# Six-axis fine-handling arm for a space station

**Why**
- We exchange experiment units on a station's outside platform and build our own equipment. The station's main arm is too coarse for the last steps. It will carry this arm to the work.

**Goals**
- One set a year: the arm, its electronics and its ground-test set-up
- Payload in weightlessness: 80 kg at full speed under force control, 300 kg slowly
- Reach from the shoulder at least 1.2 m; stretched length, grapple pin included, at most 2.5 m
- At full reach: 25 N and 50 mm/s at the tool
- Accuracy ±10 mm and ±1°
- Senses up to 60 N and 9 N m
- Drives 7/16 inch payload bolts at 8 N m
- Flight mass at most 210 kg

**Must fit**
- Main arm: common grapple fixture, with a 19 mm pin, a 32 mm head and three ramps 120° apart
- Payload fixture: 118 mm bore, lip 39.2 mm behind its face
- 120 V DC supply, MIL-STD-1553B data
- Stowed: 28 V, at most 120 W for heating

**Environment and safety**
- Vacuum; joints work down to -20 °C
- Holds still when power fails
- With a 7/16 inch socket, a spacewalker can turn every joint and free a held payload
- Crew handrail, section 35 x 19 mm
- Handrail, grapple pin and ramps take 978 N from any side
- Bare edges within a glove's reach have a 3 mm radius

**Ground test**
- The flight drives must move the arm in our hall, which has a level surface plate, a crane and 5 bar air

**Cost and making**
- Hardware under €4 million, without tooling that only a series repays
- We have a machine shop and clean assembly hall. Aerospace suppliers offer castings, forgings, composites, sheet work, welding, textiles, coatings and electronics.

**Design reasoning**

## Weightless loads, and Earth's

The tool's nose is offset from the wrist, so its greatest lever is 1.42 m about the shoulder roll and 0.52 m about the wrist pitch. At 25 N these ask 36 and 13 N m.

Mass matters only when it must start or stop. With the mass taken at the nose, 25 N stops 80 kg in 23 mm from the shoulder's full 5°/s, which is 119 mm/s there, and 300 kg in 15 mm from 50 mm/s. On Earth, 80 kg at 1.36 m would ask 1,070 N m. Drives for that would be some thirty times too strong in orbit, so the ground test has to take the weight away.

| Choice | Option | At the brief's limits | Result |
|---|---|---|---|
| Joints | Six designs | Six sets of drawings, gauges and spares for one arm | Too dear |
| | One size, six times | A wrist joint takes 40% more volume, at the arm's far end | Too heavy there |
| | Two sizes, three times each | 36 and 13 N m fall into two groups | Chosen |
| Ground support | Cords from the crane | 1,050 N on a 5 m cord, 50 mm off plumb, pulls 10 N sideways | Spoils a 25 N test |
| | Air pads | Whole arm 1,050 N; one pad carries 2,200 N | Chosen; the tool also needs a sling |
| Wires | Through the joints | Bundles of 14 to 16 mm; the wave generators' bores are 14 and 11 | Do not pass |
| | Loops outside | Need room and a checked lay | Chosen |
| Upper boom | Carbon tube | Saves about a kilogram of 190; needs a mandrel and bonded ends | Cost decides against it |
| | Aluminium tube | Bends under 0.1 mm at the tool | Chosen |

## How long the links can be

The large joint gives 39 N m cold, so 25 N allows a lever of 1.56 m at most. Links of 440 and 440 mm, with 480 mm from wrist to nose, give 1,360 mm of reach. The base and grapple pin add 842 mm behind the shoulder, which makes 2,202 mm.

## Two joints for six axes

Each joint is a cartridge on one axis: output hub, bearing pair, strain wave gear, motor, brake, encoder, and a hexagon for the hand drive. A cold, dry-lubricated gear passes about 40% of the motor's torque.

| | Need, N m | Motor x ratio x 0.4 | Rated | Brake x ratio | Gear rating |
|---|---|---|---|---|---|
| J1 roll | 36 | 0.75 x 130: 39 | 41 | 117 | 137 |
| J2 pitch | 35 | 39 | 41 | 117 | 137 |
| J3 elbow | 24 | 39 | 41 | 117 | 137 |
| J4 pitch | 13 | 0.42 x 120: 20 | 18 | 60 | 67 |
| J5 yaw | 12 | 20 | 18 | 60 | 67 |
| J6 roll | 8, bolt | 20 | 18 | 60 | 67 |

Without the gear's friction, the brake would slip at 117 and 60 N m, just under the gear's rating. A cold gear resists more, so the slip torque is to be tested. The bearings stand back to back, and their contact lines meet the axis 100 mm apart in a large joint. A tilting moment of 36 N m therefore loads each with 360 N.

Cold decides the housing's material. From 20 to -20 °C an aluminium bore of 125 mm would close on its steel bearing by 0.067 mm. A titanium bore opens by 0.008 mm instead. The bearing spacers are of 420 stainless, which expands as the rings do. An absolute encoder on the hub still knows the angle after a hand turn or a slipped brake.

## Feeling, holding and letting go

Four 6 x 6 mm beams carry the tool. A 9 N m tilt puts 72 N on each of two beams, 10.3 mm from the gauges: 21 MPa, or 290 microstrain. Pins with 0.24 mm of gap catch an overload.

The nose is 117.4 mm across for the 118 mm bore and tapers to 100 mm at its tip. Three fingers swing out by 10° behind the lip, and their ramps draw the payload home. One M8 screw moves their cam 18 mm in 14.4 turns. Each finger pivots on a bolt with a 7/16 inch head. Fifteen turns back it out by 18.8 mm, past the 18 mm that frees the finger. The central driver is rated at 10 N m.

## Wires past the joints

Wrapped loops cross J1 to J5. Split clamps hold them at the booms, whose openings also pass the plugs, so the harness is built and tested on a bench. Round J6 the leads roll in a drum fixed to the hub. They are laced to it, so their drag bypasses the force sensor.

## Floating on the surface plate

Posts under elbow and wrist stand on tilting air pads, with ±4 mm of height adjustment. Jack screws level the stand until the pitch axes are square to the plate: 1 mm per metre of error would lift or lower the wrist's pad by up to 0.9 mm, 880 mm from J2.

## Pieces for a run of one

| Family | Material | Process and what it asks |
|---|---|---|
| Hubs, gear housings, clamp rings | Titanium grade 2 | Turned; housing seats ground in one holding |
| Grapple pin | Titanium grade 5 | Turned |
| Upper boom, motor housings, caps, tool barrel, head and nose, posts | Aluminium 6061-T6 | Turned, then drilled or milled; round bodies |
| Brackets, forearm boom, box end walls | Aluminium 6061-T6 | Milled from solid; rounded pocket corners |
| Box covers, boom lids, grapple plate, target plate, loom clamps | Aluminium 6061-T6 | Laser cut; one thickness, threads and countersinks made in a jig, glove edges routed |
| Force sensor | Aluminium 7075-T6 | Turned and milled; pin seats reamed in line |
| Fingers, guide rods | Stainless 420 | Milled or turned, hardened, ground |
| Cam ring | Phosphor bronze | Milled; the steel screw runs in it |
| Shafts, lead screw | Stainless 303 | Turned |
| Stand | Mild steel S235 | Laser cut, bent, welded, painted |
| Blankets | Fabric | Cut flat, or stretched over a form |

Gears, bearings, motors, brakes, encoders, gearmotors, camera, connectors and air pads are bought.

## Building and servicing it

1. Build and run in each joint as a cartridge.
2. Bolt the large brackets on while their rings are empty, as some foot screws are driven through the ring's far wall.
3. Slide the joints in, then add sensor, tool with its sling, and posts.
4. Join the arm to the box, add the grapple fixture and lay the box's own looms. Then come cards, covers and handrail.
5. Lay the outer harness, sweep every joint, J1 once its slings are ready, and lace the blankets round it.

Cards slide out at the front. Blankets come off by hand.

## Verdicts

The model does not have the slings, the tool's ring, the hand plates of J4 and J6 for flight and the cords for the cable loops, nor the radii and the longer tool blanket that the glove edges still need.

- **Volume, one a year:** met; no piece needs series tooling.
- **80 and 300 kg:** to be tested. The stopping distances above take the mass at the nose, and a real payload's centre lies beyond it, so they must be worked out again with its centre and inertia.
- **Reach and length:** met, 1.36 m for the 1.2 asked and 2.20 m of the 2.5 allowed.
- **Force:** to be tested. 39 / 1.42 = 27 N, which leaves 3.5 N m for the drag of the cable loops.
- **Speed:** met across the arm. 5°/s at 1.36 m gives 119 mm/s, and where J5 must do it alone, 7.5°/s at 0.48 m gives 63 mm/s. Lengthwise it is missed, as a fully straight arm cannot move: the buyer has to say whether the 50 mm/s are asked that way too, and the speed with a bent elbow has still to be worked out.
- **Accuracy:** to be tested. The nose's taper catches only 9 mm of error, so the camera must guide the last millimetre.
- **Sensing:** to be tested.
- **Bolt torque:** met, 10 N m for 8.
- **Flight mass:** not shown. The estimate of 190 kg is under a tenth below the 210 allowed, so all pieces, harness and blankets must be summed before release, and the arm weighed.
- **Grapple and payload fixtures:** sizes met; fit to be tested.
- **Supply and data:** to be tested, with converters to 28 V and a 1553B interface card.
- **Stowed heating:** met; six joints at 10 W, tool 10 W, box 30 W: 100 W of 120.
- **Vacuum and -20 °C:** to be tested.
- **Power failure:** met; spring brakes hold 117 and 60 N m, where 25 N at the tool ask 36 and 13.
- **Hand drive:** to be tested in gloves. Every joint has a hexagon. J1's faces the grapple plate, only 153 mm away. On J1 to J3 a laced blanket lid must come off first; on J4 and J6 test fittings cover it until flight.
- **Payload release:** to be tested.
- **Handrail:** section met. 978 N at its end puts 1,220 N on the nearer post: 92 MPa of 275, met.
- **Grapple pin and ramps:** ramps met; 978 N across a ramp's top, 70 mm up, pull its two M6 screws with 3.1 kN each, 155 MPa of the 450 that stainless A2-70 bears. The pin's strength is met, but its seat is not shown: below 10 kN in its thread it would tip on its shoulder, and the 12 kN planned can fall that far by scatter in tightening, settling and cold. A higher tension or a longer grip has to be worked out. The pin reaches 227 MPa. Titanium grade 2 yields at 275, a thin margin, so the pin is of grade 5, with about 830 MPa.
- **Glove edges:** missed in places. Grapple plate, ramps, handrail and its mounts, target plate, grapple disc, stowage fitting, the box's covers and rear wall and J5's hand plate have 3 mm, and so have the turned edges of tool head and nose. The target plate is 6.35 mm thick for this, as a 3 mm sheet has no room for the radius. The openings milled into head and nose still have sharp edges, and so have the shoulder bracket and the feet of the joint brackets where no blanket covers them; target rod and grapple pin's head have bevels of 1 to 2 mm. Before flight all these need 3 mm too, and it has to be worked out how much the walls beside fingers and bolt heads can lose. The tool shells' front edge, a 1.5 mm sheet, stands 5 mm out of the blanket and has no room for the radius, so the blanket must be lengthened over it. Disc, fitting, pin head and nose must be tried in what they mate with.
- **Ground test:** partly missed. J2 to J4 float on the pads, within the limits that the base and the cable loops set. J1 would lift the pads, and J5 cannot raise the tool. Its 60 N m brake has to hold the tool level: by estimate 18.5 kg at 0.3 m, or 54 N m, a thin margin. Before any work in the hall, a counterweighted sling from the crane must carry the tool, in a ring that lets J6 turn it; this also lets J5 raise it. The ring's seat has still to be worked out, as the camera's lens tube stands 5 mm out of the groove round the tool head. The crane must follow within 50 mm, where the tool's 181 N on a 5 m cord pull 1.8 N sideways. J1's test must wait until such slings, still to be worked out, carry the rest of the arm; as these spoil a 25 N test, its 36 N m must be measured on the cartridge.
- **Cost:** not shown; bought pieces, work and tests must still be priced against the €4 million. Two joint designs, an aluminium boom and stock material serve it.

The outside loops are the main trade-off. By estimate, the loop over J3 brushes the base from about J2 = -78°, and the tool pushes it aside from about J4 = 60°. Both lie within the joints' travel, so before release the loop must be led another way or the controller's limits narrowed. How the loop over J4 lies depends on its wrap's stiffness, so the sweep must confirm it, with cords taking the weight that the loop lacks in orbit.

design.py (build123d, millimetres) builds the pieces and their assembly, and ends with product, the parts list, where each made piece names the folder of its shop programs. Its other words: bodies: what moves as one, the first standing still; joins: how the copies of a body hold; joints: a tree, each at 0 in the pose drawn; stops: copies that meet at the end of a range; loops: pins that close a linkage; couples: gears, screws, belts and cables; springs: their two ends; cables: drawn only; order: each copy with the way it comes from, and how far; show: about six seconds of the product at work; stands: false if it is held, hung or bolted down; mounted: what a wall, door or bench holds; yearly: how many are made in a year; spec: the ratings, loads, sizes and flows of such a product; drives: what moves each axis; tools: tool points with their payload; tolerances: datums, sizes and fits that matter, by piece. Part 1 of 6:

FILE: design.py
import functools
import math
from collections import defaultdict
from dataclasses import dataclass

from build123d import *


# ---------------------------------------------------------------- axes
UPPER_ARM = 440  # J2 to J3
FOREARM = 440  # J3 to J4
PITCH_FACE_Z = 226  # output faces of J2 and J3 above the floor
BOOM_RISE = 180  # upper boom and J1 above these faces
SHOULDER_REACH = 165  # J2 to the output face of J1
WRIST_Z = 572  # J5 and J6 above the floor
ELBOW_ANGLE = 90
LIMITS = (150, 120, 150, 120, 90, 170)  # J1 to J6, each way from the middle of the range; within them the controller keeps the tool off the base

# ---------------------------------------------------------------- threads, fits and fasteners
PITCH = {3: 0.5, 4: 0.7, 5: 0.8, 6: 1, 8: 1.25, 10: 1.5, 16: 2}
FINE_PITCH = 1.5  # of the sockets' threads
CLEARANCE = {3: 3.4, 4: 4.5, 5: 5.5, 6: 6.6, 8: 9, 10: 11}
COUNTERBORE = {3: 6.2, 4: 8, 5: 10, 6: 11, 8: 15}
SCREW_HEAD = {3: 5.5, 4: 7, 5: 8.5, 6: 10, 8: 13, 10: 16}  # ISO 4762
SOCKET_AF = {3: 2.5, 4: 3, 5: 4, 6: 5, 8: 6, 10: 8}
SUNK_HEAD = 2.24  # ISO 10642: head diameter over thread diameter
SLIP = 0.04  # a spigot is this much under its bore
CLOSE_SLIP = 0.01  # the same for the pilots that centre a gear: the middle of h6
WIDE_SLIP = 0.1  # the same in a wide bore that needs no close centring
PRESS = 0.02  # a pin's hole or a key's seat is this much under it
BEARING_GRIP = 0.01  # a pressed bearing ring's interference
H7_SEAT = 0.01  # the middle of H7, for a wrapped bush or a bearing ring that floats
BOND = 0.06  # play of a bonded seat
LEAD_IN = 0.5
EDGE_BREAK = 0.5  # on the cut edges of plates that are too large to tumble
HAND_HEX = 11.1  # 7/16 inch, the station's tool size
GLOVE_R = 3  # the station's radius for bare plate edges that a spacewalker's glove can meet

TOP, BOTTOM = (Align.CENTER, Align.CENTER, Align.MAX), (Align.CENTER, Align.CENTER, Align.MIN)
FLIP = Rot(180, 0, 0)


def evenly(count, first=0):
    return [first + 360 * k / count for k in range(count)]


def polar(radius, angle):
    return radius * math.cos(math.radians(angle)), radius * math.sin(math.radians(angle))


def facing_up(points, z):
    return [Pos(x, y, z) for x, y in points]


def facing_down(points, z):
    return [Pos(x, y, z) * FLIP for x, y in points]


def circle_of(pcd, angles):
    return [polar(pcd / 2, a) for a in angles]


def facing(point, way):
    """A place at point whose z looks along way."""
    return Plane(origin=point, z_dir=way).location


def radial(angle, radius, z):
    """A place on a cylinder, whose z looks outward and whose x runs down the axis."""
    return Rot(0, 0, angle) * Pos(radius, 0, z) * Rot(0, 90, 0)


def broken(outline):
    """The corners (diameter, z) of a turned outline; a third number is a corner's chamfer."""
    points = []
    for before, here, after in zip(outline[-1:] + outline[:-1], outline, outline[1:] + outline[:1]):
        if len(here) == 2:
            points.append(here)
            continue
        for other in (before, after):
            share = here[2] / math.hypot((other[0] - here[0]) / 2, other[1] - here[1])
            points.append((here[0] + share * (other[0] - here[0]), here[1] + share * (other[1] - here[1])))
    return points


def half_section(outline, rounded=()):
    """The corners (diameter, z) in rounded get the radius for a spacewalker's glove."""
    with BuildSketch(Plane.XZ) as section:
        with BuildLine():
            Polyline([(d / 2, z) for d, z in broken(outline)], close=True)
        make_face()
        if rounded:
            fillet([v for v in section.vertices() if any(math.hypot(2 * v.X - d, v.Y - z) < 0.01 for d, z in rounded)], GLOVE_R)
    return section.sketch


def ring_outline(inner, outer, low, high, edge=0.3):
    return [(inner, low, edge), (outer, low, edge), (outer, high, edge), (inner, high, edge)]


def drill(places, d, depth):
    with Locations(places):
        Cylinder(d / 2, depth, align=TOP, mode=Mode.SUBTRACT)


def tap(places, m, depth, through=False):
    """Tapped holes; a blind one is drilled 2.5 pitches deeper than its thread."""
    drill(places, m, depth)
    if not through:
        drill(places, round(m - PITCH[m], 1), depth + 2.5 * PITCH[m])


def ream(places, d, depth, fit=-PRESS):
    """Blind holes for pins, which are pressed in unless the fit says otherwise."""
    drill(places, d + fit, depth)
    drill(places, d - 0.2, depth + 1)


def pilot_bore(places, d, depth):
    """Bores with a lead-in at the mouth."""
    drill(places, d, depth)
    with Locations(places):
        Cone(d / 2, d / 2 + LEAD_IN, LEAD_IN, align=TOP, mode=Mode.SUBTRACT)


def counterbore(places, m, sunk, depth):
    drill(places, COUNTERBORE[m], sunk)
    drill(places, CLEARANCE[m], depth)


def countersink(places, m, depth):
    drill(places, CLEARANCE[m], depth)
    with Locations(places):
        Cone(m / 2, SUNK_HEAD * m / 2, (SUNK_HEAD - 1) * m / 2, align=TOP, mode=Mode.SUBTRACT)


@functools.cache
def make_cap_screw(m, length):
    with BuildPart() as screw:
        revolve(half_section([(0, -length), (m, -length, 0.1 * m), (m, 0), (SCREW_HEAD[m], 0), (SCREW_HEAD[m], m, 0.1 * m), (0, m)]), Axis.Z)
        with BuildSketch(Plane.XY.offset(m)):
            RegularPolygon(SOCKET_AF[m] / 2, 6, major_radius=False)
        extrude(amount=-0.55 * m, mode=Mode.SUBTRACT)
    return screw.part


@functools.cache
def make_sunk_screw(m, length):
    with BuildPart() as screw:
        revolve(half_section([(0, -length), (m, -length, 0.1 * m), (m, -(SUNK_HEAD - 1) * m / 2), (SUNK_HEAD * m, 0), (0, 0)]), Axis.Z)
        with BuildSketch():
            RegularPolygon(m / 3, 6, major_radius=False)
        extrude(amount=-0.4 * m, mode=Mode.SUBTRACT)
    return screw.part


@functools.cache
def make_set_screw(m, length):
    with BuildPart() as screw:
        revolve(half_section([(0, -length), (m, -length, 0.12 * m), (m, 0), (0, 0)]), Axis.Z)
        with BuildSketch():
            RegularPolygon(m / 4, 6, major_radius=False)
        extrude(amount=-0.5 * m, mode=Mode.SUBTRACT)
    return screw.part


@functools.cache
def make_dowel(d, length):
    with BuildPart() as pin:
        revolve(half_section([(0, 0), (d, 0, 0.1 * d), (d, length, 0.1 * d), (0, length)]), Axis.Z)
    return pin.part


@functools.cache
def make_ring(inner, outer, height, edge=0.3):
    with BuildPart() as ring:
        revolve(half_section(ring_outline(inner, outer, 0, height, edge)), Axis.Z)
    return ring.part


LINER_WALL = 1  # ISO 3547


def liner_seat(bore):
    return bore + 2 * LINER_WALL + H7_SEAT


def make_liner(bore, length):
    """A wrapped bush with a lining of PTFE; it is sold oversize, and takes its bore from its seat."""
    return make_ring(bore + 2 * H7_SEAT, liner_seat(bore) + PRESS, length)


@functools.cache
def make_key(width, length):
    """DIN 6885 A, lying along x."""
    with BuildPart() as key:
        with BuildSketch():
            SlotOverall(length, width)
        extrude(amount=width)
    return key.part


BALL_BEARINGS = {"6000": (10, 26, 8), "6002": (15, 32, 9), "6003": (17, 35, 10)}  # bore, outside, width


@functools.cache
def make_ball_bearing(name, inner):
    """One ring; the row of balls is drawn as a ridge on the inner ring, which runs in the outer ring's groove."""
    bore, outside, width = BALL_BEARINGS[name]
    split = bore + 0.32 * (outside - bore)
    with BuildPart() as ring:
        revolve(half_section(ring_outline(bore, split, 0, width) if inner else ring_outline(split + 0.2, outside, 0, width)), Axis.Z)
        with Locations((0, 0, width / 2)):
            Torus(split / 2, 1 if inner else 1.03, mode=Mode.ADD if inner else Mode.SUBTRACT)
    return ring.part


RETAINING_RINGS = {"6002": (33.7, 1.3, 1.2), "6003": (37, 1.6, 1.5)}  # DIN 472, by bearing: the groove's diameter and width, the ring's thickness
RING_WIDTH, RING_GAP, RING_LAND = 3.3, 6, 3


@functools.cache
def make_retaining_ring(bearing):
    groove, _, thick = RETAINING_RINGS[bearing]
    with BuildPart() as ring:
        with BuildSketch():
            Circle(groove / 2)
            Circle(groove / 2 - RING_WIDTH, mode=Mode.SUBTRACT)
            Rectangle(groove, RING_GAP, align=(Align.MIN, Align.CENTER), mode=Mode.SUBTRACT)
        extrude(amount=thick)
        drill(facing_up(circle_of(groove - RING_WIDTH - 0.6, (20, -20)), thick), 1.5, thick)  # for the pliers
    return ring.part


M4_NUT, M10_NUT = (4, 7, 3.2), (10, 16, 8.4)  # ISO 4032: thread, across flats, height


@functools.cache
def make_thin_nut(m, across, thickness):
    with BuildPart() as nut:
        with BuildSketch():
            RegularPolygon(across / 2, 6, major_radius=False)
            Circle(m / 2, mode=Mode.SUBTRACT)
        extrude(amount=thickness)
    return nut.part


GROMMET_HOLE = 25


@functools.cache
def make_grommet():
    """For a hole of 25 in a sheet of 2, which lies under z = 0."""
    with BuildPart() as grommet:
        revolve(half_section([(19, -4, 0.4), (31, -4, 0.8), (31, -2), (GROMMET_HOLE, -2), (GROMMET_HOLE, 0), (31, 0), (31, 2, 0.8), (19, 2, 0.4)]), Axis.Z)
    return grommet.part


@functools.cache
def make_standoff(length):
    """Hexagon stand-off M3, a stud below and a tapped hole above."""
    with BuildPart() as standoff:
        with BuildSketch():
            RegularPolygon(2.75, 6, major_radius=False)
        extrude(amount=length)
        Cylinder(1.5, 6, align=TOP)
        drill([Pos(0, 0, length)], 3, 6)
    return standoff.part


# ---------------------------------------------------------------- joints: two designs, each used three times
# A joint's own frame: z = 0 is the output face, the motor lies toward +z, the foot of its bracket toward +x.
SPIGOT_H = 4  # the hub's pilot below its face
DOWEL_D, DOWEL_DEPTH = 6, 8
FINGER_Z, FINGER_L, STOP_LENGTH = 5, 24, 16  # the radial stop finger in the hub; the stop pins in the clamp ring
STOP_MARGIN = 9  # degrees from the end of the range to the middle of a stop pin
CLAMP_Z, CLAMP_T, CLAMP_GAP, CLAMP_SUNK = 10, 10, 0.6, 5.5  # the ring that clamps the outer bearing rings; its gap is more than both can be under their width (ISO 492: 0.4)
CLAMP_ANGLES, BEARING_Z = evenly(6, 30), 23
NUT_T, NUT_PITCH, NUT_RELIEF, HUB_NOSE, HUB_WEB = 10, 1.5, 4, 12, 14
NUT_PIN_D, NUT_PIN_DEPTH = 3, 5  # holes for the pin spanner
CUP_WASHER_T, CUP_WASHER_RIM = 3, 1  # its rim stands out over the cup's boss, under the screws' heads
CUP_ANGLES, SPLINE_ANGLES = evenly(8), evenly(12, 15)
CUP_PIN_ANGLES, SPLINE_PIN_ANGLES = evenly(2, 22.5), evenly(2, 90)  # two dowels each clock cup and circular spline, and catch them if the screws' friction gives
GEAR_PIN_L, CUP_PIN_SUNK = 16, 1  # a cup's dowel ends under the washer's face
CUP_PIN_PLAY, SPLINE_PIN_PLAY = 0.1, 0.2  # leaves the centring to the pilots
MOTOR_FLANGE_T, MOTOR_LENGTH, MOTOR_WALL = 10, 50, 8
LEAD_NOTCH_W, LEAD_NOTCH_DEPTH = 8, 9  # the motor's leads leave through the rim of its housing
AIR_GAP, MAGNET_OVERHANG = 0.6, 2
SHIELD_T, SHIELD_SPIGOT, SHIELD_SUNK, PRELOAD_GAP = 12, 2, 3.5, 1.4
SHIELD_ANGLES, BRAKE_ANGLES = evenly(3, 30), evenly(3, 90)
REAR_BEARING, TAIL_D = "6000", 8
BRAKE_D, BRAKE_L, BRAKE_PCD, BRAKE_DISC_T, BRAKE_HUB_D, BRAKE_HUB_L, BRAKE_KEY = 56, 29, 48, 5, 14, 10, (2, 8)
READER_PLATE_D, READER_PLATE_T, READER_ANGLE = 66, 5, 30
ENCODER_D, ENCODER_W, ENCODER_HUB_D, ENCODER_H = 32, 10, 16, 17
READER_SIZE, READER_SCREWS = (14, 20, 10), [(25, -6), (25, 6)]
SCALE_W, SCALE_T, SCALE_SUNK, SCALE_GAP = 5.5, 1.5, 1, 0.5  # the output encoder's ring, in a rebate of the hub
SCALE_READER_T, SCALE_READER_W, SCALE_READER_ARC, SCALE_READER_ANGLES = 4.5, 14.5, (143, 217), (150, 210)  # its read head, and the angles of its screws
SCALE_LEAD_D, SCALE_LEAD_ANGLE = 3.5, 180  # the lead leaves the head's back straight into this hole, and so never enters the room of the turning nut
INNER_SOCKET_AT, INNER_SOCKET, INNER_FLANGE, INNER_PLUG_H = Rot(0, 0, 150) * Pos(24, 0), (8, 20, 9), (34, 4), 12  # on the reader plate; the flange's length and thickness
INNER_SOCKET_SCREWS = [(0, -14), (0, 14)]
EYE_DOWEL_ANGLE = 90  # clocks a gear housing, with its stops, in the bracket
HEX_LENGTH, HEX_BORE_DEPTH, HEX_COLLAR, HEX_PIN_D, HEX_PIN_Z = 25, 12, (16, 12), 3, 6
CAP_WALL, CAP_FLANGE_T, CAP_SPIGOT, CAP_HOLE = 6, 6, 3, 20
CAP_ANGLES = evenly(4, 45)
HAND_PLATE_D, HAND_PLATE_T, HAND_PLATE_PCD, HAND_PLATE_ANGLES = 64, 6, 48, evenly(4, 72)
SOCKET_SEAT_D, SOCKET_SEAT_DEPTH, SOCKET_THREAD, SOCKET_H, PLUG_H = 22, 1.5, 16, 3, 14
HEATER_T, HEATER_W, HEATER_Z, HEATER_ANGLE, HEATER_ARC, THERMOSTAT = 0.4, 20, 18, 30, 160, (8, 4)
SHAFT_WASHER, WAVE_SPRING = (4.3, 16, 1.2), (21.4, 25.6, 0.3)  # bore, outside, thickness


@dataclass(frozen=True)
class Joint:
    size: str
    od: float  # gear housing and bracket ring
    length: float  # output face to the top of the cap
    bearing: tuple  # bore, outside and width of each main bearing
    spacer: float
    flange_d: float
    spigot_d: float
    hub_bore: float
    out_m: int
    out_pcd: float
    out_angles: tuple
    bolt_pcd: float  # screws of clamp ring, bracket and cap
    gear_size: int
    ratio: int
    spline: tuple  # outside, width, bolt circle and screw of the circular spline
    pitch_d: float
    cup_depth: float
    cup_boss: tuple  # outside, bore, thickness, bolt circle
    cup_screw: tuple  # thread and length
    gear_pin: float  # dowels of cup and circular spline
    cup_pin_pcd: float
    wave_hub: tuple  # outside, height over the spline, bore
    key: tuple  # width, length, depth in the shaft
    front_bearing: str
    stator: tuple  # outside, bore, stack, end winding, rim
    stack_rise: float  # stack over the motor housing's face
    rotor_bore: float
    face_z: float  # where the bracket ring seats
    eye_bore: float
    eye_h: float
    eye_m: int
    eye_angles: tuple
    foot_x: float  # axis to the face of the bracket's foot
    foot_z: float
    foot_w: float
    foot_t: float
    socket_at: tuple  # angle and height of the cable socket on the cap
    stop_angles: tuple
    stop_depth: float
    brake: float  # N m on the motor's shaft

    second_bearing_z = property(lambda j: BEARING_Z + j.bearing[2] + j.spacer)
    nut_z = property(lambda j: j.second_bearing_z + j.bearing[2])
    stop_pcd = property(lambda j: j.flange_d + 2 * DOWEL_D)
    nut_thread = property(lambda j: j.bearing[0] - 2)
    inner_lip = property(lambda j: j.bearing[0] + 0.36 * (j.bearing[1] - j.bearing[0]))
    outer_lip = property(lambda j: j.bearing[1] - 0.32 * (j.bearing[1] - j.bearing[0]))
    hub_top = property(lambda j: j.nut_z + HUB_NOSE)
    scale_bore = property(lambda j: j.nut_thread - 1 - 2 * SCALE_W)
    scale_z = property(lambda j: j.hub_top - SCALE_SUNK)
    scale_reader_z = property(lambda j: j.scale_z + SCALE_T + SCALE_GAP)
    ceiling_z = property(lambda j: j.scale_reader_z + SCALE_READER_T)
    scale_lead_r = property(lambda j: j.spline[0] / 2 + 1 + SCALE_LEAD_D / 2)
    cup_pin_depth = property(lambda j: GEAR_PIN_L + CUP_PIN_SUNK - CUP_WASHER_T - j.cup_boss[2])
    spline_z = property(lambda j: j.hub_top + j.cup_depth)
    motor_z = property(lambda j: j.spline_z + j.spline[1])
    wave_top = property(lambda j: j.motor_z + j.wave_hub[1])
    front_bearing_z = property(lambda j: j.wave_top + 3)
    motor_d = property(lambda j: j.stator[0] + 2 * MOTOR_WALL)
    stack_z = property(lambda j: j.motor_z + j.stack_rise)
    shield_z = property(lambda j: j.motor_z + MOTOR_LENGTH)
    rear_bearing_z = property(lambda j: j.shield_z - SHIELD_SPIGOT)
    brake_z = property(lambda j: j.shield_z + SHIELD_T)
    encoder_z = property(lambda j: j.brake_z + BRAKE_L + READER_PLATE_T)
    hex_z = property(lambda j: j.encoder_z + ENCODER_H + 3)
    cap_z = property(lambda j: j.face_z + j.eye_h)
    eye_sunk = property(lambda j: j.eye_h - 20)


LARGE = Joint(size="Large", od=156, length=258, bearing=(100, 125, 13), spacer=22, flange_d=110, spigot_d=72, hub_bore=62,
              out_m=6, out_pcd=92, out_angles=tuple(evenly(12, 15)), bolt_pcd=141,
              gear_size=32, ratio=130, spline=(110, 14, 100, 5), pitch_d=81.3, cup_depth=23.8, wave_hub=(31, 6.2, 14), key=(5, 12, 3),
              cup_boss=(52, 26, 7, 40), cup_screw=(8, 25), gear_pin=5, cup_pin_pcd=45,
              front_bearing="6003", stator=(70, 51, 10, 5, 2), stack_rise=30, rotor_bore=40,
              face_z=120, eye_bore=122, eye_h=64, eye_m=6, eye_angles=tuple(evenly(8, 22.5)), foot_x=100, foot_z=BOOM_RISE, foot_w=120, foot_t=20,
              socket_at=(0, 202), stop_angles=(LIMITS[1] + STOP_MARGIN, LIMITS[0] + STOP_MARGIN), stop_depth=8, brake=0.9)
SMALL = Joint(size="Small", od=138, length=238, bearing=(80, 100, 10), spacer=14, flange_d=90, spigot_d=54, hub_bore=46,
              out_m=5, out_pcd=72, out_angles=(45, 90, 135, 225, 270, 315), bolt_pcd=119,
              gear_size=25, ratio=120, spline=(85, 10, 75, 4), pitch_d=63.5, cup_depth=21.8, wave_hub=(25, 5.2, 11), key=(4, 10, 2.5),
              cup_boss=(40, 20, 5, 30), cup_screw=(6, 20), gear_pin=4, cup_pin_pcd=34,
              front_bearing="6002", stator=(50, 35, 14, 4, 1.6), stack_rise=27, rotor_bore=26,
              face_z=98, eye_bore=98, eye_h=36, eye_m=5, eye_angles=tuple(evenly(6)), foot_x=90, foot_z=116, foot_w=90, foot_t=14,
              socket_at=(60, 186), stop_angles=(LIMITS[4] + STOP_MARGIN, LIMITS[3] + STOP_MARGIN, 180), stop_depth=7, brake=0.5)
SMALL_FOOT_CORNER = 27
BOOM_PCD, BOOM_ANGLES = 104, evenly(6)
FOOT_DOWEL, FOREARM_DOWEL = polar(BOOM_PCD / 2, 90), polar(SMALL.out_pcd / 2, 22.5)  # in the foot of a large bracket; in a small one's, for the forearm
FOOT_GRIPS, ACCESS_D = (30, 15), 13  # under the heads of a large foot's screws: those in the ring, which the driver reaches through its far wall, and those above it
CABLE_WAY_D = 24


def output_holes(j):
    return circle_of(j.out_pcd, j.out_angles)


def cup_screws(j, z):
    return facing_up(circle_of(j.cup_boss[3], CUP_ANGLES), z)


def cup_pins(j, z):
    return facing_up(circle_of(j.cup_pin_pcd, CUP_PIN_ANGLES), z)


def spline_pins(j, z):
    return facing_up(circle_of(j.spline[2], SPLINE_PIN_ANGLES), z)


def hub_outline(j):
    bore, root, seat_end = j.bearing[0], j.nut_thread - 2.4, j.nut_z - 0.5
    return [(0, j.hub_top - HUB_WEB), (j.hub_bore, j.hub_top - HUB_WEB), (j.hub_bore, -SPIGOT_H, LEAD_IN), (j.spigot_d - SLIP, -SPIGOT_H, LEAD_IN), (j.spigot_d - SLIP, 0),
            (j.flange_d, 0, LEAD_IN), (j.flange_d, BEARING_Z - 2), (j.inner_lip - 1, BEARING_Z), (bore, BEARING_Z), (bore, seat_end, LEAD_IN), (root, seat_end), (root, seat_end + NUT_RELIEF),
            (j.nut_thread, seat_end + NUT_RELIEF), (j.nut_thread, j.scale_z, 1), (j.scale_bore - BOND, j.scale_z), (j.scale_bore - BOND, j.hub_top, 0.3),
            (j.cup_boss[1] - CLOSE_SLIP, j.hub_top), (j.cup_boss[1] - CLOSE_SLIP, j.hub_top + SPIGOT_H, LEAD_IN), (0, j.hub_top + SPIGOT_H)]


@functools.cache
def make_hub(j):
    """Output hub."""
    with BuildPart() as hub:
        revolve(half_section(hub_outline(j)), Axis.Z)
        tap(facing_down(output_holes(j), 0), j.out_m, 16)
        ream(facing_down([(-j.out_pcd / 2, 0)], 0), DOWEL_D, DOWEL_DEPTH)
        tap(cup_screws(j, j.hub_top), j.cup_screw[0], HUB_WEB, through=True)
        ream(cup_pins(j, j.hub_top), j.gear_pin, j.cup_pin_depth)
        ream([radial(0, j.flange_d / 2, FINGER_Z)], DOWEL_D, finger_depth(j))
    return hub.part


def finger_depth(j):
    return j.flange_d / 2 + FINGER_L - (j.stop_pcd + DOWEL_D) / 2


def clamp_ring_outline(j):
    low, high, bore, nose = CLAMP_Z, CLAMP_Z + CLAMP_T, j.flange_d + 1, j.bearing[1] - SLIP  # the bore and the hub leave a labyrinth gap
    return [(bore, low, LEAD_IN), (j.od, low, 1), (j.od, high, LEAD_IN), (nose, high), (nose, BEARING_Z, LEAD_IN), (j.outer_lip + 1, BEARING_Z), (j.outer_lip + 1, high + 1), (bore, high + 1)]


@functools.cache
def make_clamp_ring(j):
    with BuildPart() as ring:
        revolve(half_section(clamp_ring_outline(j)), Axis.Z)
        counterbore(facing_down(circle_of(j.bolt_pcd, CLAMP_ANGLES), CLAMP_Z), 5, CLAMP_SUNK, CLAMP_T)
        ream(facing_down(circle_of(j.stop_pcd, {side * a % 360 for a in j.stop_angles for side in (1, -1)}), CLAMP_Z), DOWEL_D, j.stop_depth)
    return ring.part


def gear_housing_outline(j):
    low, seat, cup_room, top = CLAMP_Z + CLAMP_T + CLAMP_GAP, j.bearing[1], round(j.pitch_d + 2.5), j.motor_z + 3.2
    return [(seat, low, LEAD_IN), (j.od, low, LEAD_IN), (j.od, j.face_z, 1), (j.eye_bore - WIDE_SLIP, j.face_z), (j.eye_bore - WIDE_SLIP, top, LEAD_IN), (j.spline[0], top, LEAD_IN),
            (j.spline[0], j.spline_z), (cup_room, j.spline_z, LEAD_IN), (cup_room, j.ceiling_z), (j.outer_lip + 2, j.ceiling_z), (j.outer_lip + 2, j.nut_z), (seat, j.nut_z)]


def scale_reader_screws(j, z):
    return facing_down(circle_of(j.outer_lip - 9, SCALE_READER_ANGLES), z)


def eye_dowel(j):
    return [polar(j.bolt_pcd / 2, EYE_DOWEL_ANGLE)]


@functools.cache
def make_gear_housing(j):
    with BuildPart() as housing:
        revolve(half_section(gear_housing_outline(j)), Axis.Z)
        tap(facing_down(circle_of(j.bolt_pcd, CLAMP_ANGLES), CLAMP_Z + CLAMP_T + CLAMP_GAP), 5, 10)
        tap(facing_up(circle_of(j.spline[2], SPLINE_ANGLES), j.spline_z), j.spline[3], 8 + j.spline[3])
        ream(spline_pins(j, j.spline_z), j.gear_pin, DOWEL_DEPTH)
        tap(facing_up(circle_of(j.bolt_pcd, j.eye_angles), j.face_z), j.eye_m, 12)
        ream(facing_up(eye_dowel(j), j.face_z), DOWEL_D, DOWEL_DEPTH)
        tap(scale_reader_screws(j, j.ceiling_z), 3, 6.5)
        drill([Pos(*polar(j.scale_lead_r, SCALE_LEAD_ANGLE), j.ceiling_z) * FLIP], SCALE_LEAD_D, j.length)
    return housing.part


def make_scale_ring(j):
    return make_ring(j.scale_bore, j.scale_bore + 2 * SCALE_W, SCALE_T)


@functools.cache
def make_scale_reader(j):
    """Reads the magnet ring on the hub, so that the joint knows its angle after it was turned by hand or its brake has slipped."""
    start, end = SCALE_READER_ARC
    with BuildPart() as reader:
        with BuildSketch(Plane.XZ.rotated((0, 0, start))), Locations((j.outer_lip / 2 + 0.8, 0)):
            Rectangle(SCALE_READER_W, SCALE_READER_T, align=(Align.MAX, Align.MIN))
        revolve(axis=Axis.Z, revolution_arc=end - start)
        countersink(scale_reader_screws(j, 0), 3, SCALE_READER_T)
    return reader.part


@functools.cache
def make_main_bearing(j, inner):
    """One ring of a thin-section angular contact bearing; the row of balls is drawn as a torus on the inner ring.
    A pair stands back to back, so that its lines of contact, at 30 degrees, meet the axis 100 apart in a large joint and 76 in a small one."""
    bore, outside, width = j.bearing
    ball = (outside - bore) / 4
    with BuildPart() as ring:
        revolve(half_section(ring_outline(bore, j.inner_lip, 0, width, 0.4) if inner else ring_outline(j.outer_lip, outside, 0, width, 0.4)), Axis.Z)
        with Locations((0, 0, width / 2)):
            Torus((bore + outside) / 4, ball / 2 + (0 if inner else 0.03), mode=Mode.ADD if inner else Mode.SUBTRACT)
    return ring.part


def inner_spacer_outline(j):
    return ring_outline(j.bearing[0] + 0.1, round(j.inner_lip), 0, j.spacer)


def outer_spacer_outline(j):
    return ring_outline(j.outer_lip - 1, j.bearing[1] - 0.1, 0, j.spacer)


def nut_outline(j):
    return ring_outline(j.nut_thread, j.nut_thread + 12, 0, NUT_T, LEAD_IN)


def cup_washer_outline(j):
    return ring_outline(j.cup_boss[1], j.cup_boss[0] + 2 * CUP_WASHER_RIM, 0, CUP_WASHER_T)


@functools.cache
def make_inner_spacer(j):
    """Both spacers are ground to suit their measured bearings: the stack comes to its length within 0.02, which keeps the output encoder's gap."""
    with BuildPart() as spacer:
        revolve(half_section(inner_spacer_outline(j)), Axis.Z)
    return spacer.part


@functools.cache
def make_outer_spacer(j):
    with BuildPart() as spacer:
        revolve(half_section(outer_spacer_outline(j)), Axis.Z)
    return spacer.part


@functools.cache
def make_bearing_nut(j):
    """Tightened with a pin spanner, on thread lock."""
    with BuildPart() as nut:
        revolve(half_section(nut_outline(j)), Axis.Z)
        drill(facing_up(circle_of(j.nut_thread + 6, evenly(4)), NUT_T), NUT_PIN_D, NUT_PIN_DEPTH)
    return nut.part


@functools.cache
def make_cup_washer(j):
    with BuildPart() as washer:
        revolve(half_section(cup_washer_outline(j)), Axis.Z)
        drill(cup_screws(j, CUP_WASHER_T), CLEARANCE[j.cup_screw[0]], CUP_WASHER_T)
        drill(cup_pins(j, CUP_WASHER_T), j.gear_pin + CUP_PIN_PLAY, CUP_WASHER_T)
    return washer.part


@functools.cache
def make_circular_spline(j):
    """The three parts of the strain wave gear stand on the spline's seat; their fine teeth are drawn as smooth faces."""
    outside, width, pcd, m = j.spline
    with BuildPart() as spline:
        revolve(half_section(ring_outline(j.pitch_d, outside - CLOSE_SLIP, 0, width, 0.8)), Axis.Z)
        drill(facing_up(circle_of(pcd, SPLINE_ANGLES), width), CLEARANCE[m], width)
        drill(spline_pins(j, width), j.gear_pin + SPLINE_PIN_PLAY, width)
    return spline.part


@functools.cache
def make_flexspline(j):
    (boss, bore, thick, _), low, width, d = j.cup_boss, -j.cup_depth, j.spline[1], j.pitch_d - 0.6
    with BuildPart() as cup:
        revolve(half_section([(bore, low), (boss, low), (boss, low + 1), (d - 1, low + 1, 3), (d - 1, -1), (d, 0), (d, width), (d - 3, width),
                              (d - 3, low + 2, 2.5), (boss, low + 2), (boss, low + thick), (bore, low + thick)]), Axis.Z)
        drill(cup_screws(j, low + thick), CLEARANCE[j.cup_screw[0]], thick)
        drill(cup_pins(j, low + thick), j.gear_pin + CUP_PIN_PLAY, thick)
    return cup.part


@functools.cache
def make_wave_generator(j):
    """Its hub drives the plug through an Oldham coupling, which takes up 0.05 of offset; the two are drawn as one"""
    (hub, rise, bore), width, d = j.wave_hub, j.spline[1], j.pitch_d - 4
    with BuildPart() as plug:
        revolve(half_section([(bore, 0), (d, 0, 0.4), (d, width - 0.3, 0.4), (d - 6, width - 0.3), (d - 6, width - 3), (d - 15, width - 3), (d - 15, width - 0.3),
                              (hub, width - 0.3), (hub, width + rise, 0.4), (bore, width + rise)]), Axis.Z)
        Box(bore / 2 + j.key[0] - j.key[2] + 0.3, j.key[0], width + rise, align=(Align.MIN, Align.CENTER, Align.MIN), mode=Mode.SUBTRACT)  # keyway
    return plug.part


def motor_housing_outline(j):
    low, (_, seat, width), od = j.motor_z, BALL_BEARINGS[j.front_bearing], j.stator[0]
    cup_room, hub_room, (groove, groove_w, _) = round(j.pitch_d + 2.5), j.wave_hub[0] + 5, RETAINING_RINGS[j.front_bearing]
    bore, ring_z = seat - BEARING_GRIP, j.front_bearing_z + width
    floor = ring_z + groove_w + RING_LAND
    return [(cup_room, low), (j.spline[0] - CLOSE_SLIP, low, LEAD_IN), (j.spline[0] - CLOSE_SLIP, low + MOTOR_FLANGE_T, LEAD_IN), (j.motor_d, low + MOTOR_FLANGE_T), (j.motor_d, j.shield_z, LEAD_IN),
            (od + BOND, j.shield_z, LEAD_IN), (od + BOND, j.stack_z), (od - 2, j.stack_z), (od - 2, floor), (bore, floor, LEAD_IN),
            (bore, ring_z + groove_w), (groove, ring_z + groove_w), (groove, ring_z), (bore, ring_z), (bore, j.front_bearing_z), (seat - 5, j.front_bearing_z),
            (seat - 5, j.wave_top + 1), (hub_room, j.wave_top + 1), (hub_room, low + 2), (cup_room, low + 2)]


@functools.cache
def make_motor_housing(j):
    with BuildPart() as housing:
        revolve(half_section(motor_housing_outline(j)), Axis.Z)
        drill(facing_up(circle_of(j.spline[2], SPLINE_ANGLES), j.motor_z + MOTOR_FLANGE_T), CLEARANCE[j.spline[3]], MOTOR_FLANGE_T)
        tap(facing_up(circle_of(j.motor_d - MOTOR_WALL, SHIELD_ANGLES), j.shield_z), 3, 9)
        with Locations((j.motor_d / 2 - MOTOR_WALL / 2, 0, j.shield_z)):
            Box(2 * MOTOR_WALL, LEAD_NOTCH_W, LEAD_NOTCH_DEPTH, align=TOP, mode=Mode.SUBTRACT)
    return housing.part


@functools.cache
def make_stator(j):
    """Stack with its end windings, on z = 0."""
    od, bore, stack, winding, rim = j.stator
    with BuildPart() as stator:
        revolve(half_section([(bore, 0), (bore + 2.6, 0), (bore + 2.6, -winding, 1), (od - 2 * rim, -winding, 1), (od - 2 * rim, 0), (od, 0), (od, stack), (od - 2 * rim, stack),
                              (od - 2 * rim, stack + winding, 1), (bore + 2.6, stack + winding, 1), (bore + 2.6, stack), (bore, stack)]), Axis.Z)
        with Locations((0, 0, stack / 2)), PolarLocations(bore / 2, 18):
            Box(2.4, 1.2, stack, mode=Mode.SUBTRACT)  # slot mouths
    return stator.part


@functools.cache
def make_rotor(j):
    outside, length = j.stator[1] - 2 * AIR_GAP, j.stator[2] + 2 * MAGNET_OVERHANG
    with BuildPart() as rotor:
        Cylinder(outside / 2, length, align=BOTTOM)
        Hole(j.rotor_bore / 2)
        with PolarLocations(outside / 2, 20):
            Box(4, 0.5, length, align=BOTTOM, mode=Mode.SUBTRACT)  # between the magnets
    return rotor.part


def motor_shaft_outline(j):
    (journal, _, width), rear, stub = BALL_BEARINGS[j.front_bearing], BALL_BEARINGS[REAR_BEARING], j.wave_hub[2] - 0.01
    low, shoulder, collar, seat = j.spline_z + 0.3, j.front_bearing_z + width, j.stack_z - MAGNET_OVERHANG, j.rotor_bore - BOND
    seat_end, tail, end = j.stack_z + j.stator[2] + MAGNET_OVERHANG, TAIL_D - 0.02, j.hex_z + HEX_BORE_DEPTH - 1
    return [(0, low), (stub, low, LEAD_IN), (stub, j.wave_top), (journal + BEARING_GRIP, j.wave_top, 0.3), (journal + BEARING_GRIP, shoulder), (journal + 4, shoulder), (journal + 4, collar - 2), (j.rotor_bore + 4, collar - 2, 0.3),
            (j.rotor_bore + 4, collar), (seat, collar), (seat, seat_end, LEAD_IN), (rear[0] + 4, seat_end), (rear[0] + 4, j.rear_bearing_z), (rear[0] + BEARING_GRIP, j.rear_bearing_z),
            (rear[0] + BEARING_GRIP, j.brake_z, 0.3), (tail, j.brake_z), (tail, end, LEAD_IN), (0, end)]


def key_seats(j):
    """The floor of each keyway, with the key's width and length: for the wave generator, and for the brake."""
    return [(radial(0, j.wave_hub[2] / 2 - j.key[2], (j.spline_z + j.wave_top) / 2), *j.key[:2]), (radial(0, TAIL_D / 2 - 1.2, j.brake_z + BRAKE_HUB_L / 2 + 0.5), *BRAKE_KEY)]


@functools.cache
def make_motor_shaft(j):
    with BuildPart() as shaft:
        revolve(half_section(motor_shaft_outline(j)), Axis.Z)
        for seat, width, length in key_seats(j):
            with BuildSketch(Plane(seat)):
                SlotOverall(length, width - PRESS)
            extrude(amount=width, mode=Mode.SUBTRACT)
        tap([Pos(0, 0, j.spline_z + 0.3) * FLIP], 4, 8)
        drill([radial(0, TAIL_D / 2, j.hex_z + HEX_PIN_Z)], HEX_PIN_D + PRESS, TAIL_D)
    return shaft.part


def shield_outline(j):
    (_, seat, width), pilot = BALL_BEARINGS[REAR_BEARING], j.stator[0] + BOND - SLIP
    floor = j.rear_bearing_z + width + PRELOAD_GAP
    return [(seat + H7_SEAT, j.rear_bearing_z, LEAD_IN), (pilot, j.rear_bearing_z, LEAD_IN), (pilot, j.shield_z), (j.motor_d, j.shield_z, 0.3), (j.motor_d, j.brake_z, LEAD_IN),
            (17, j.brake_z, 0.3), (17, floor), (seat + H7_SEAT, floor)]


@functools.cache
def make_end_shield(j):
    """Carries the rear bearing; its steel face is what the brake disc rubs on."""
    with BuildPart() as shield:
        revolve(half_section(shield_outline(j)), Axis.Z)
        counterbore(facing_up(circle_of(j.motor_d - MOTOR_WALL, SHIELD_ANGLES), j.brake_z), 3, SHIELD_SUNK, SHIELD_T)
        tap(facing_up(circle_of(BRAKE_PCD, BRAKE_ANGLES), j.brake_z), 3, 8)
    return shield.part


@functools.cache
def make_wave_spring():
    """Three waves, at their working height; it preloads the motor's bearings."""
    bore, outside, thick = WAVE_SPRING
    wave = (PRELOAD_GAP - thick) / 2
    rims = [Edge.make_spline([(*polar(d / 2, a), wave + polar(wave, 3 * a)[0]) for a in evenly(36)], periodic=True) for d in (bore, outside)]
    with BuildPart() as spring:
        extrude(Face.make_surface_from_curves(*rims), amount=thick, dir=(0, 0, 1))
    return spring.part


@functools.cache
def make_brake_body():
    """Coil body with its armature plate and three spacer sleeves; the two ratings differ in their springs."""
    with BuildPart() as body:
        revolve(half_section([(BRAKE_HUB_D + 1, BRAKE_DISC_T), (BRAKE_D - 1, BRAKE_DISC_T), (BRAKE_D - 1, BRAKE_DISC_T + 3), (BRAKE_D, BRAKE_DISC_T + 3), (BRAKE_D, BRAKE_L, 0.5), (BRAKE_HUB_D + 1, BRAKE_L)]), Axis.Z)
        with Locations(facing_up(circle_of(BRAKE_PCD, BRAKE_ANGLES), 0)):
            Cylinder(2.75, BRAKE_DISC_T, align=BOTTOM)
        drill(facing_up(circle_of(BRAKE_PCD, BRAKE_ANGLES), BRAKE_L), 3.2, BRAKE_L)
    return body.part


@functools.cache
def make_brake_disc():
    with BuildPart() as disc:
        Cylinder(BRAKE_PCD / 2 - 4, BRAKE_DISC_T, align=BOTTOM)
        Cylinder(BRAKE_HUB_D / 2, BRAKE_HUB_L, align=BOTTOM)
        Hole(TAIL_D / 2)
        Box(TAIL_D / 2 + 1, BRAKE_KEY[0], BRAKE_HUB_L, align=(Align.MIN, Align.CENTER, Align.MIN), mode=Mode.SUBTRACT)  # keyway
    return disc.part


READER_PLATE_OUTLINE = ring_outline(ENCODER_D + 1, READER_PLATE_D, 0, READER_PLATE_T)


def reader_screws(z):
    return [Rot(0, 0, READER_ANGLE) * place for place in facing_up(READER_SCREWS, z)]


@functools.cache
def make_reader_plate():
    with BuildPart() as plate:
        revolve(half_section(READER_PLATE_OUTLINE), Axis.Z)
        drill(facing_up(circle_of(BRAKE_PCD, BRAKE_ANGLES), READER_PLATE_T), CLEARANCE[3], READER_PLATE_T)
        tap(reader_screws(READER_PLATE_T) + inner_socket_screws(READER_PLATE_T), 3, READER_PLATE_T, through=True)
    return plate.part


def inner_socket_screws(z):
    return [INNER_SOCKET_AT * place for place in facing_up(INNER_SOCKET_SCREWS, z)]


@functools.cache
def make_inner_socket():
    """All leads of a joint end here, so that it is wired and run in without its cap."""
    (width, length, height), (flange, thick) = INNER_SOCKET, INNER_FLANGE
    with BuildPart() as socket:
        with BuildSketch():
            RectangleRounded(width, flange, 2)
        extrude(amount=thick)
        Box(width, length, height - 3, align=BOTTOM)
        Box(width - 3, length - 3, height, align=BOTTOM)
        drill(facing_up(INNER_SOCKET_SCREWS, thick), CLEARANCE[3], thick)
    return socket.part


@functools.cache
def make_inner_plug():
    width, length, _ = INNER_SOCKET
    with BuildPart() as plug:
        Box(width, length, INNER_PLUG_H, align=BOTTOM)
        chamfer(plug.edges().group_by(Axis.Z)[-1], 1)
        Box(width - 3, length - 3, 3, align=BOTTOM, mode=Mode.SUBTRACT)
    return plug.part


@functools.cache
def make_encoder_reader():
    with BuildPart() as reader:
        with Locations((ENCODER_D / 2 + 0.5, 0, 0)):
            Box(*READER_SIZE, align=(Align.MIN, Align.CENTER, Align.MIN))
        fillet(reader.edges().filter_by(Axis.Z), 1.5)
        drill(facing_up(READER_SCREWS, READER_SIZE[2]), CLEARANCE[3], READER_SIZE[2])
    return reader.part


ENCODER_SCREW = radial(180, ENCODER_HUB_D / 2, (ENCODER_W + ENCODER_H) / 2)


@functools.cache
def make_encoder_ring():
    with BuildPart() as ring:
        revolve(half_section([(TAIL_D, 0), (ENCODER_D, 0), (ENCODER_D, ENCODER_W), (ENCODER_HUB_D, ENCODER_W), (ENCODER_HUB_D, ENCODER_H, 0.5), (TAIL_D, ENCODER_H)]), Axis.Z)
        drill([ENCODER_SCREW], 3, ENCODER_HUB_D / 2)
    return ring.part


HEX_OUTLINE = [(TAIL_D, 0, 0.3), (HEX_COLLAR[0], 0, LEAD_IN), (HEX_COLLAR[0], HEX_LENGTH, 1), (0, HEX_LENGTH), (0, HEX_BORE_DEPTH), (TAIL_D, HEX_BORE_DEPTH)]


@functools.cache
def make_hand_hex():
    """A spacewalker turns the joint here against its brake, with a 7/16 inch socket."""
    with BuildPart() as drive:
        revolve(half_section(HEX_OUTLINE), Axis.Z)
        with BuildSketch(Plane.XY.offset(HEX_LENGTH)):
            Circle(HEX_COLLAR[0])
            RegularPolygon(HAND_HEX / 2, 6, major_radius=False, mode=Mode.SUBTRACT)
        extrude(amount=-HEX_COLLAR[1] + 2, mode=Mode.SUBTRACT)
        drill([radial(0, HEX_COLLAR[0] / 2, HEX_PIN_Z)], HEX_PIN_D - PRESS, HEX_COLLAR[0])
    return drive.part


@functools.cache
def make_foil_heater(d, arc, width, elements):
    """A foil on a round housing, with a thermostat for each of its elements."""
    with BuildPart() as heater:
        revolve(half_section([(d, 0), (d + 2 * HEATER_T, 0), (d + 2 * HEATER_T, width), (d, width)]), Axis.Z, arc)
        with Locations([radial(arc * (k + 1) / (elements + 1), (d + HEATER_T) / 2, width / 2) for k in range(elements)]):
            Cylinder(THERMOSTAT[0] / 2, THERMOSTAT[1], align=BOTTOM)
    return heater.part


def make_heater(j):
    """One element works from the brake card, the other from the survival feed."""
    return make_foil_heater(j.motor_d, HEATER_ARC, HEATER_W, 2)


def cap_outline(j):
    tube, room, floor = j.eye_bore - WIDE_SLIP, j.eye_bore - 2 * CAP_WALL, j.length - 10
    return [(room, j.cap_z - CAP_SPIGOT, LEAD_IN), (tube, j.cap_z - CAP_SPIGOT, LEAD_IN), (tube, j.cap_z), (j.od - 1, j.cap_z, LEAD_IN), (j.od - 1, j.cap_z + CAP_FLANGE_T, 1),
            (j.eye_bore, j.cap_z + CAP_FLANGE_T), (j.eye_bore, j.length, 2), (CAP_HOLE, j.length, LEAD_IN), (CAP_HOLE, floor), (room, floor)]


def socket_seat(j):
    return radial(j.socket_at[0], j.eye_bore / 2 - SOCKET_SEAT_DEPTH, j.socket_at[1])


@functools.cache
def make_end_cap(j):
    with BuildPart() as cap:
        revolve(half_section(cap_outline(j)), Axis.Z)
        drill(facing_up(circle_of(j.bolt_pcd, CAP_ANGLES), j.cap_z + CAP_FLANGE_T), CLEARANCE[4], CAP_FLANGE_T)
        if j is SMALL:
            tap(facing_up(circle_of(HAND_PLATE_PCD, HAND_PLATE_ANGLES), j.length), 4, 10, through=True)
        drill([socket_seat(j) * Pos(0, 0, SOCKET_SEAT_DEPTH)], SOCKET_SEAT_D, SOCKET_SEAT_DEPTH)
        drill([socket_seat(j)], SOCKET_THREAD, 2 * CAP_WALL)
    return cap.part


@functools.cache
def make_joint_socket():
    with BuildPart() as socket:
        revolve(half_section([(0, -9), (12, -9), (12, -6), (SOCKET_THREAD, -6, 0.5), (SOCKET_THREAD, 0), (20, 0), (20, SOCKET_H, 0.5), (14, SOCKET_H), (14, SOCKET_H + 6, 0.5), (0, SOCKET_H + 6)]), Axis.Z)
    return socket.part


@functools.cache
def make_joint_plug():
    with BuildPart() as plug:
        revolve(half_section([(14, 0), (18, 0), (18, PLUG_H, 1.5), (0, PLUG_H), (0, 6), (14, 6)]), Axis.Z)
    return plug.part


HAND_PLATE_OUTLINE = [(CAP_HOLE, 0, LEAD_IN), (HAND_PLATE_D, 0, LEAD_IN), (HAND_PLATE_D, HAND_PLATE_T), (CAP_HOLE, HAND_PLATE_T)]
HAND_PLATE_SUNK = 3
INDEX_SLOT = (21, 112, 14, 4, 2)  # the pointer beside the hexagon: radius, angle, length, width, depth


def make_hand_plate():
    radius, angle, length, width, depth = INDEX_SLOT
    with BuildPart() as plate:
        revolve(half_section(HAND_PLATE_OUTLINE, HAND_PLATE_OUTLINE[2:]), Axis.Z)
        counterbore(facing_up(circle_of(HAND_PLATE_PCD, HAND_PLATE_ANGLES), HAND_PLATE_T), 4, HAND_PLATE_SUNK, HAND_PLATE_T)
        with BuildSketch(Plane.XY.offset(HAND_PLATE_T)), PolarLocations(radius, 1, angle):
            SlotOverall(length, width)
        extrude(amount=-depth, mode=Mode.SUBTRACT)
    return plate.part


SIGHT_ROD_D, SIGHT_ROD_L, SIGHT_COLLAR, SIGHT_FLANGE_T = 14, 150, (24, 28), 8
SIGHT_ROD_OUTLINE = [(0, 5), (CAP_HOLE, 5), (CAP_HOLE, 0), (HAND_PLATE_D, 0, LEAD_IN), (HAND_PLATE_D, SIGHT_FLANGE_T, 1), (SIGHT_COLLAR[0], SIGHT_FLANGE_T), (*SIGHT_COLLAR, 1),
                     (SIGHT_ROD_D, SIGHT_COLLAR[1]), (SIGHT_ROD_D, SIGHT_ROD_L, 1), (0, SIGHT_ROD_L)]


def make_sighting_rod():
    """Marks the tool's axis for the test's measurements; it takes the place of the hand-drive plate on J6."""
    with BuildPart() as rod:
        revolve(half_section(SIGHT_ROD_OUTLINE), Axis.Z)
        drill(facing_up(circle_of(HAND_PLATE_PCD, HAND_PLATE_ANGLES), SIGHT_FLANGE_T), CLEARANCE[4], SIGHT_FLANGE_T)
    return rod.part


def foot_frame(j):
    """The face of a bracket's foot: z looks out of it, and x runs along the joint toward its output."""
    return radial(0, j.foot_x, j.foot_z)


def small_foot_holes():
    return [(y, x) for x, y in output_holes(SMALL)]


def foot_screws(in_ring):
    """The seats of a large foot's screws: those that lie within the height of its ring, or those above it."""
    points = [(x, y) for x, y in circle_of(BOOM_PCD, BOOM_ANGLES) if (x > 0) == in_ring]
    return [foot_frame(LARGE) * at for at in facing_down(points, -FOOT_GRIPS[not in_ring])]


def eye_outline(j):
    with BuildSketch(mode=Mode.PRIVATE) as eye:
        Circle(j.od / 2)
        Rectangle(j.foot_x, j.foot_w, align=(Align.MIN, Align.CENTER))
        fillet([v for v in eye.vertices() if 0 < v.X < j.od / 2 and abs(abs(v.Y) - j.foot_w / 2) < 0.01], 12)
    return eye.sketch

@functools.cache
def make_joint_bracket(j):
    """A ring that carries a joint, on a foot that is bolted to a boom, to the base or to the hub before it."""
    half, foot = j.foot_w / 2, foot_frame(j)
    with BuildPart() as bracket:
        extrude(Pos(0, 0, j.face_z) * eye_outline(j), j.eye_h)
        with BuildSketch(Plane(foot)):
            if j is SMALL:
                RectangleRounded(j.foot_w, j.foot_w, SMALL_FOOT_CORNER)
            else:
                Circle(half)
        extrude(amount=-j.foot_t)
        pilot_bore([Pos(0, 0, j.cap_z), Pos(0, 0, j.face_z) * FLIP], j.eye_bore, j.eye_h)
        counterbore(facing_up(circle_of(j.bolt_pcd, j.eye_angles), j.cap_z), j.eye_m, j.eye_sunk, j.eye_h)
        tap(facing_up(circle_of(j.bolt_pcd, CAP_ANGLES), j.cap_z), 4, 10)
        ream(facing_down(eye_dowel(j), j.face_z), DOWEL_D, DOWEL_DEPTH + 1, PRESS)
        pilot_bore([foot], j.spigot_d, SPIGOT_H + 1)
        if j is SMALL:
            drill([foot * at for at in facing_up(small_foot_holes(), 0)], CLEARANCE[j.out_m], j.foot_t)
            ream([foot * Pos(0, -j.out_pcd / 2), foot * Pos(*FOREARM_DOWEL)], DOWEL_D, DOWEL_DEPTH + 1, PRESS)
        else:
            drill([foot * at for at in facing_up(circle_of(BOOM_PCD, BOOM_ANGLES), 0)], CLEARANCE[6], FOOT_GRIPS[0])
            drill([at * FLIP for at in foot_screws(True)], ACCESS_D, j.od)
            drill([at * FLIP for at in foot_screws(False)], ACCESS_D, j.foot_t - FOOT_GRIPS[1])
            ream([foot * Pos(*FOOT_DOWEL)], DOWEL_D, DOWEL_DEPTH + 1, PRESS)
            drill([foot * Pos(j.foot_z - j.socket_at[1], 0)], CABLE_WAY_D, j.foot_t)
    return bracket.part


# ---------------------------------------------------------------- booms and brackets
BOOM_L = UPPER_ARM - 2 * LARGE.foot_x
BOOM_D, BOOM_BORE, BOOM_FLANGE_T = 88, 63.5, 10
BOOM_WAYS = [(90, 60), (90, 180), (270, 180)]  # the cables' ways into the boom: angle and height
WAY_SLOT, LOOM_D = (44, 24), 16  # a way passes a plug of 18 beside the loom, which is built and tested on a bench
LOOM_CLAMP, LOOM_CLAMP_GAP, LOOM_CLAMP_SCREWS = (52, 48, 6.35), 0.4, [(15, -17), (15, 17)]  # both halves together; the screws of one
WAY_SEAT_L, WAY_SEAT_DEPTH = 54, 7
BOOM_SEATS = [radial(a, BOOM_D / 2 - WAY_SEAT_DEPTH, z) for a, z in BOOM_WAYS]
BOOM_DOWELS = [Pos(*FOOT_DOWEL) * FLIP, Pos(FOOT_DOWEL[0], -FOOT_DOWEL[1], BOOM_L)]
BOOM_OUTLINE = [(BOOM_BORE, -SPIGOT_H), (LARGE.spigot_d - SLIP, -SPIGOT_H, LEAD_IN), (LARGE.spigot_d - SLIP, 0), (LARGE.foot_w, 0, LEAD_IN), (LARGE.foot_w, BOOM_FLANGE_T), (BOOM_D, BOOM_FLANGE_T),
                (BOOM_D, BOOM_L - BOOM_FLANGE_T), (LARGE.foot_w, BOOM_L - BOOM_FLANGE_T), (LARGE.foot_w, BOOM_L, LEAD_IN), (LARGE.spigot_d - SLIP, BOOM_L),
                (LARGE.spigot_d - SLIP, BOOM_L + SPIGOT_H, LEAD_IN), (BOOM_BORE, BOOM_L + SPIGOT_H)]


def clamp_halves(seat):
    return [seat * Rot(0, 0, angle) for angle in evenly(2)]


def clamp_screws(seat, z=0):
    return [half * at for half in clamp_halves(seat) for at in facing_up(LOOM_CLAMP_SCREWS, z)]


@functools.cache
def make_loom_clamp():
    """Two close a way; their countersinks draw them onto the loom, which is taped there to 17."""
    length, width, thick = LOOM_CLAMP
    with BuildPart() as half:
        with BuildSketch():
            RectangleRounded(length, width, 4)
            Circle(LOOM_D / 2, mode=Mode.SUBTRACT)
            split(bisect_by=Plane.YZ.offset(LOOM_CLAMP_GAP / 2))
        extrude(amount=thick)
        countersink(facing_up(LOOM_CLAMP_SCREWS, thick), 4, thick)
    return half.part


def make_upper_boom():
    with BuildPart() as boom:
        revolve(half_section(BOOM_OUTLINE), Axis.Z)
        for z in (BOOM_FLANGE_T, BOOM_L):
            tap(facing_up(circle_of(BOOM_PCD, BOOM_ANGLES), z), 6, BOOM_FLANGE_T, through=True)
        drill(BOOM_DOWELS, DOWEL_D - PRESS, BOOM_FLANGE_T)
        for seat in BOOM_SEATS:
            with Locations(seat):
                Box(WAY_SEAT_L, BOOM_D, WAY_SEAT_DEPTH + 1, align=BOTTOM, mode=Mode.SUBTRACT)
            with BuildSketch(Plane(seat)):
                SlotOverall(*WAY_SLOT)
            extrude(amount=-BOOM_BORE / 4, mode=Mode.SUBTRACT)
            tap(clamp_screws(seat), 4, BOOM_BORE / 4, through=True)
    return boom.part


PLATE_T, PLATE_SUNK = 18, 7  # plates on the large hubs
ELBOW_PLATE_D, ELBOW_TAIL = 152, 128
POST_PCD, POST_ANGLES = 120, evenly(4, 30)
BEAM_W, BEAM_ROOT, BEAM_ROOT_H = 76, 88, 86
BEAM_END_X, BEAM_END_Z = -FOREARM + SMALL.foot_x, WRIST_Z - SMALL.foot_x - SMALL.foot_z - PITCH_FACE_Z
BEAM_SCREWS, BEAM_SUNK = [(x, y) for x in (-99, -117) for y in (-24, 24)], 9
BEAM_DOWELS = [(-108, y) for y in (-32, 32)]
BEAM_PROFILE = [(-BEAM_ROOT, 0), (-BEAM_ROOT, BEAM_ROOT_H), (BEAM_END_X + 25, BEAM_END_Z + 45), (BEAM_END_X, BEAM_END_Z + 45), (BEAM_END_X, BEAM_END_Z - 45), (BEAM_END_X + 15, BEAM_END_Z - 45), (-ELBOW_TAIL, 0)]
BEAM_WINDOW = [(-100, 26), (-100, 80), (-326, 175), (-326, 102), (-158, 26)]
BEAM_LID = [(-92, 14), (-92, 85), (-327, 183), (-338, 183), (-338, 98), (-153, 14)]
BEAM_LID_SCREWS = [(-96.5, 20), (-96.5, 81), (-210, 129), (-332, 178), (-332, 103), (-235, 55)]
LID_T, LID_WAYS = 1.9, [(-300, 140), (-135, 50)]  # the loom goes in by the first in the rear lid, and out by the second in the front lid
LID_WAY_TILTS = (-23, 0)


def hub_plate_holes(dowel_angle, bore):
    """Pilot bore, screw holes and dowel hole of a plate that lies under a large hub."""
    bore([Pos(0, 0, 0)], LARGE.spigot_d, PLATE_T)
    counterbore(facing_down(output_holes(LARGE), -PLATE_T), LARGE.out_m, PLATE_SUNK, PLATE_T)
    drill([Pos(*polar(LARGE.out_pcd / 2, dowel_angle))], DOWEL_D + PRESS, PLATE_T)


def make_elbow_plate():
    with BuildPart() as plate:
        with BuildSketch() as outline:
            Circle(ELBOW_PLATE_D / 2)
            Rectangle(ELBOW_TAIL, BEAM_W, align=(Align.MAX, Align.CENTER))
            fillet([v for v in outline.vertices() if v.X < -1 and abs(v.Y) > 1], 12)
        extrude(amount=-PLATE_T)
        hub_plate_holes(180, pilot_bore)
        counterbore(facing_down(BEAM_SCREWS, -PLATE_T), 8, BEAM_SUNK, PLATE_T)
        drill(facing_up(BEAM_DOWELS, 0), DOWEL_D - PRESS, PLATE_T)
        tap(facing_down(circle_of(POST_PCD, POST_ANGLES), -PLATE_T), 5, 12)
    return plate.part


BEAM_END = Pos(BEAM_END_X, 0, BEAM_END_Z) * Rot(0, -90, 0)
BEAM_END_DOWEL = BEAM_END * Pos(FOREARM_DOWEL[0], -FOREARM_DOWEL[1])


def make_forearm_boom():
    """A cranked box beam from beside the elbow up to J4; two lids close its sides."""
    with BuildPart() as beam:
        with BuildSketch(Plane.XZ) as side:
            Polygon(*BEAM_PROFILE, align=None)
            fillet([v for v in side.vertices() if math.isclose(v.X, BEAM_PROFILE[-2][0])], 20)
            with BuildSketch(mode=Mode.SUBTRACT) as window:
                Polygon(*BEAM_WINDOW, align=None)
                fillet(window.vertices(), 12)
        extrude(amount=BEAM_W / 2, both=True)
        with Locations(BEAM_END):
            Cylinder((SMALL.spigot_d - SLIP) / 2, SPIGOT_H, align=BOTTOM)
        chamfer(beam.faces().sort_by(Axis.X)[0].edges(), LEAD_IN)
        tap([BEAM_END * at for at in facing_up(small_foot_holes(), 0)], SMALL.out_m, 14)
        ream([BEAM_END_DOWEL], DOWEL_D, DOWEL_DEPTH)
        tap(facing_down(BEAM_SCREWS, 0), 8, 16)
        drill(facing_down(BEAM_DOWELS, 0), DOWEL_D + PRESS, BEAM_WINDOW[0][1] + 4)
        tap([facing((x, side * BEAM_W / 2, z), (0, side, 0)) for x, z in BEAM_LID_SCREWS for side in (1, -1)], 3, 8)
    return beam.part


def lid_way(front, z):
    return Pos(*LID_WAYS[front], z) * Rot(0, 0, LID_WAY_TILTS[front])
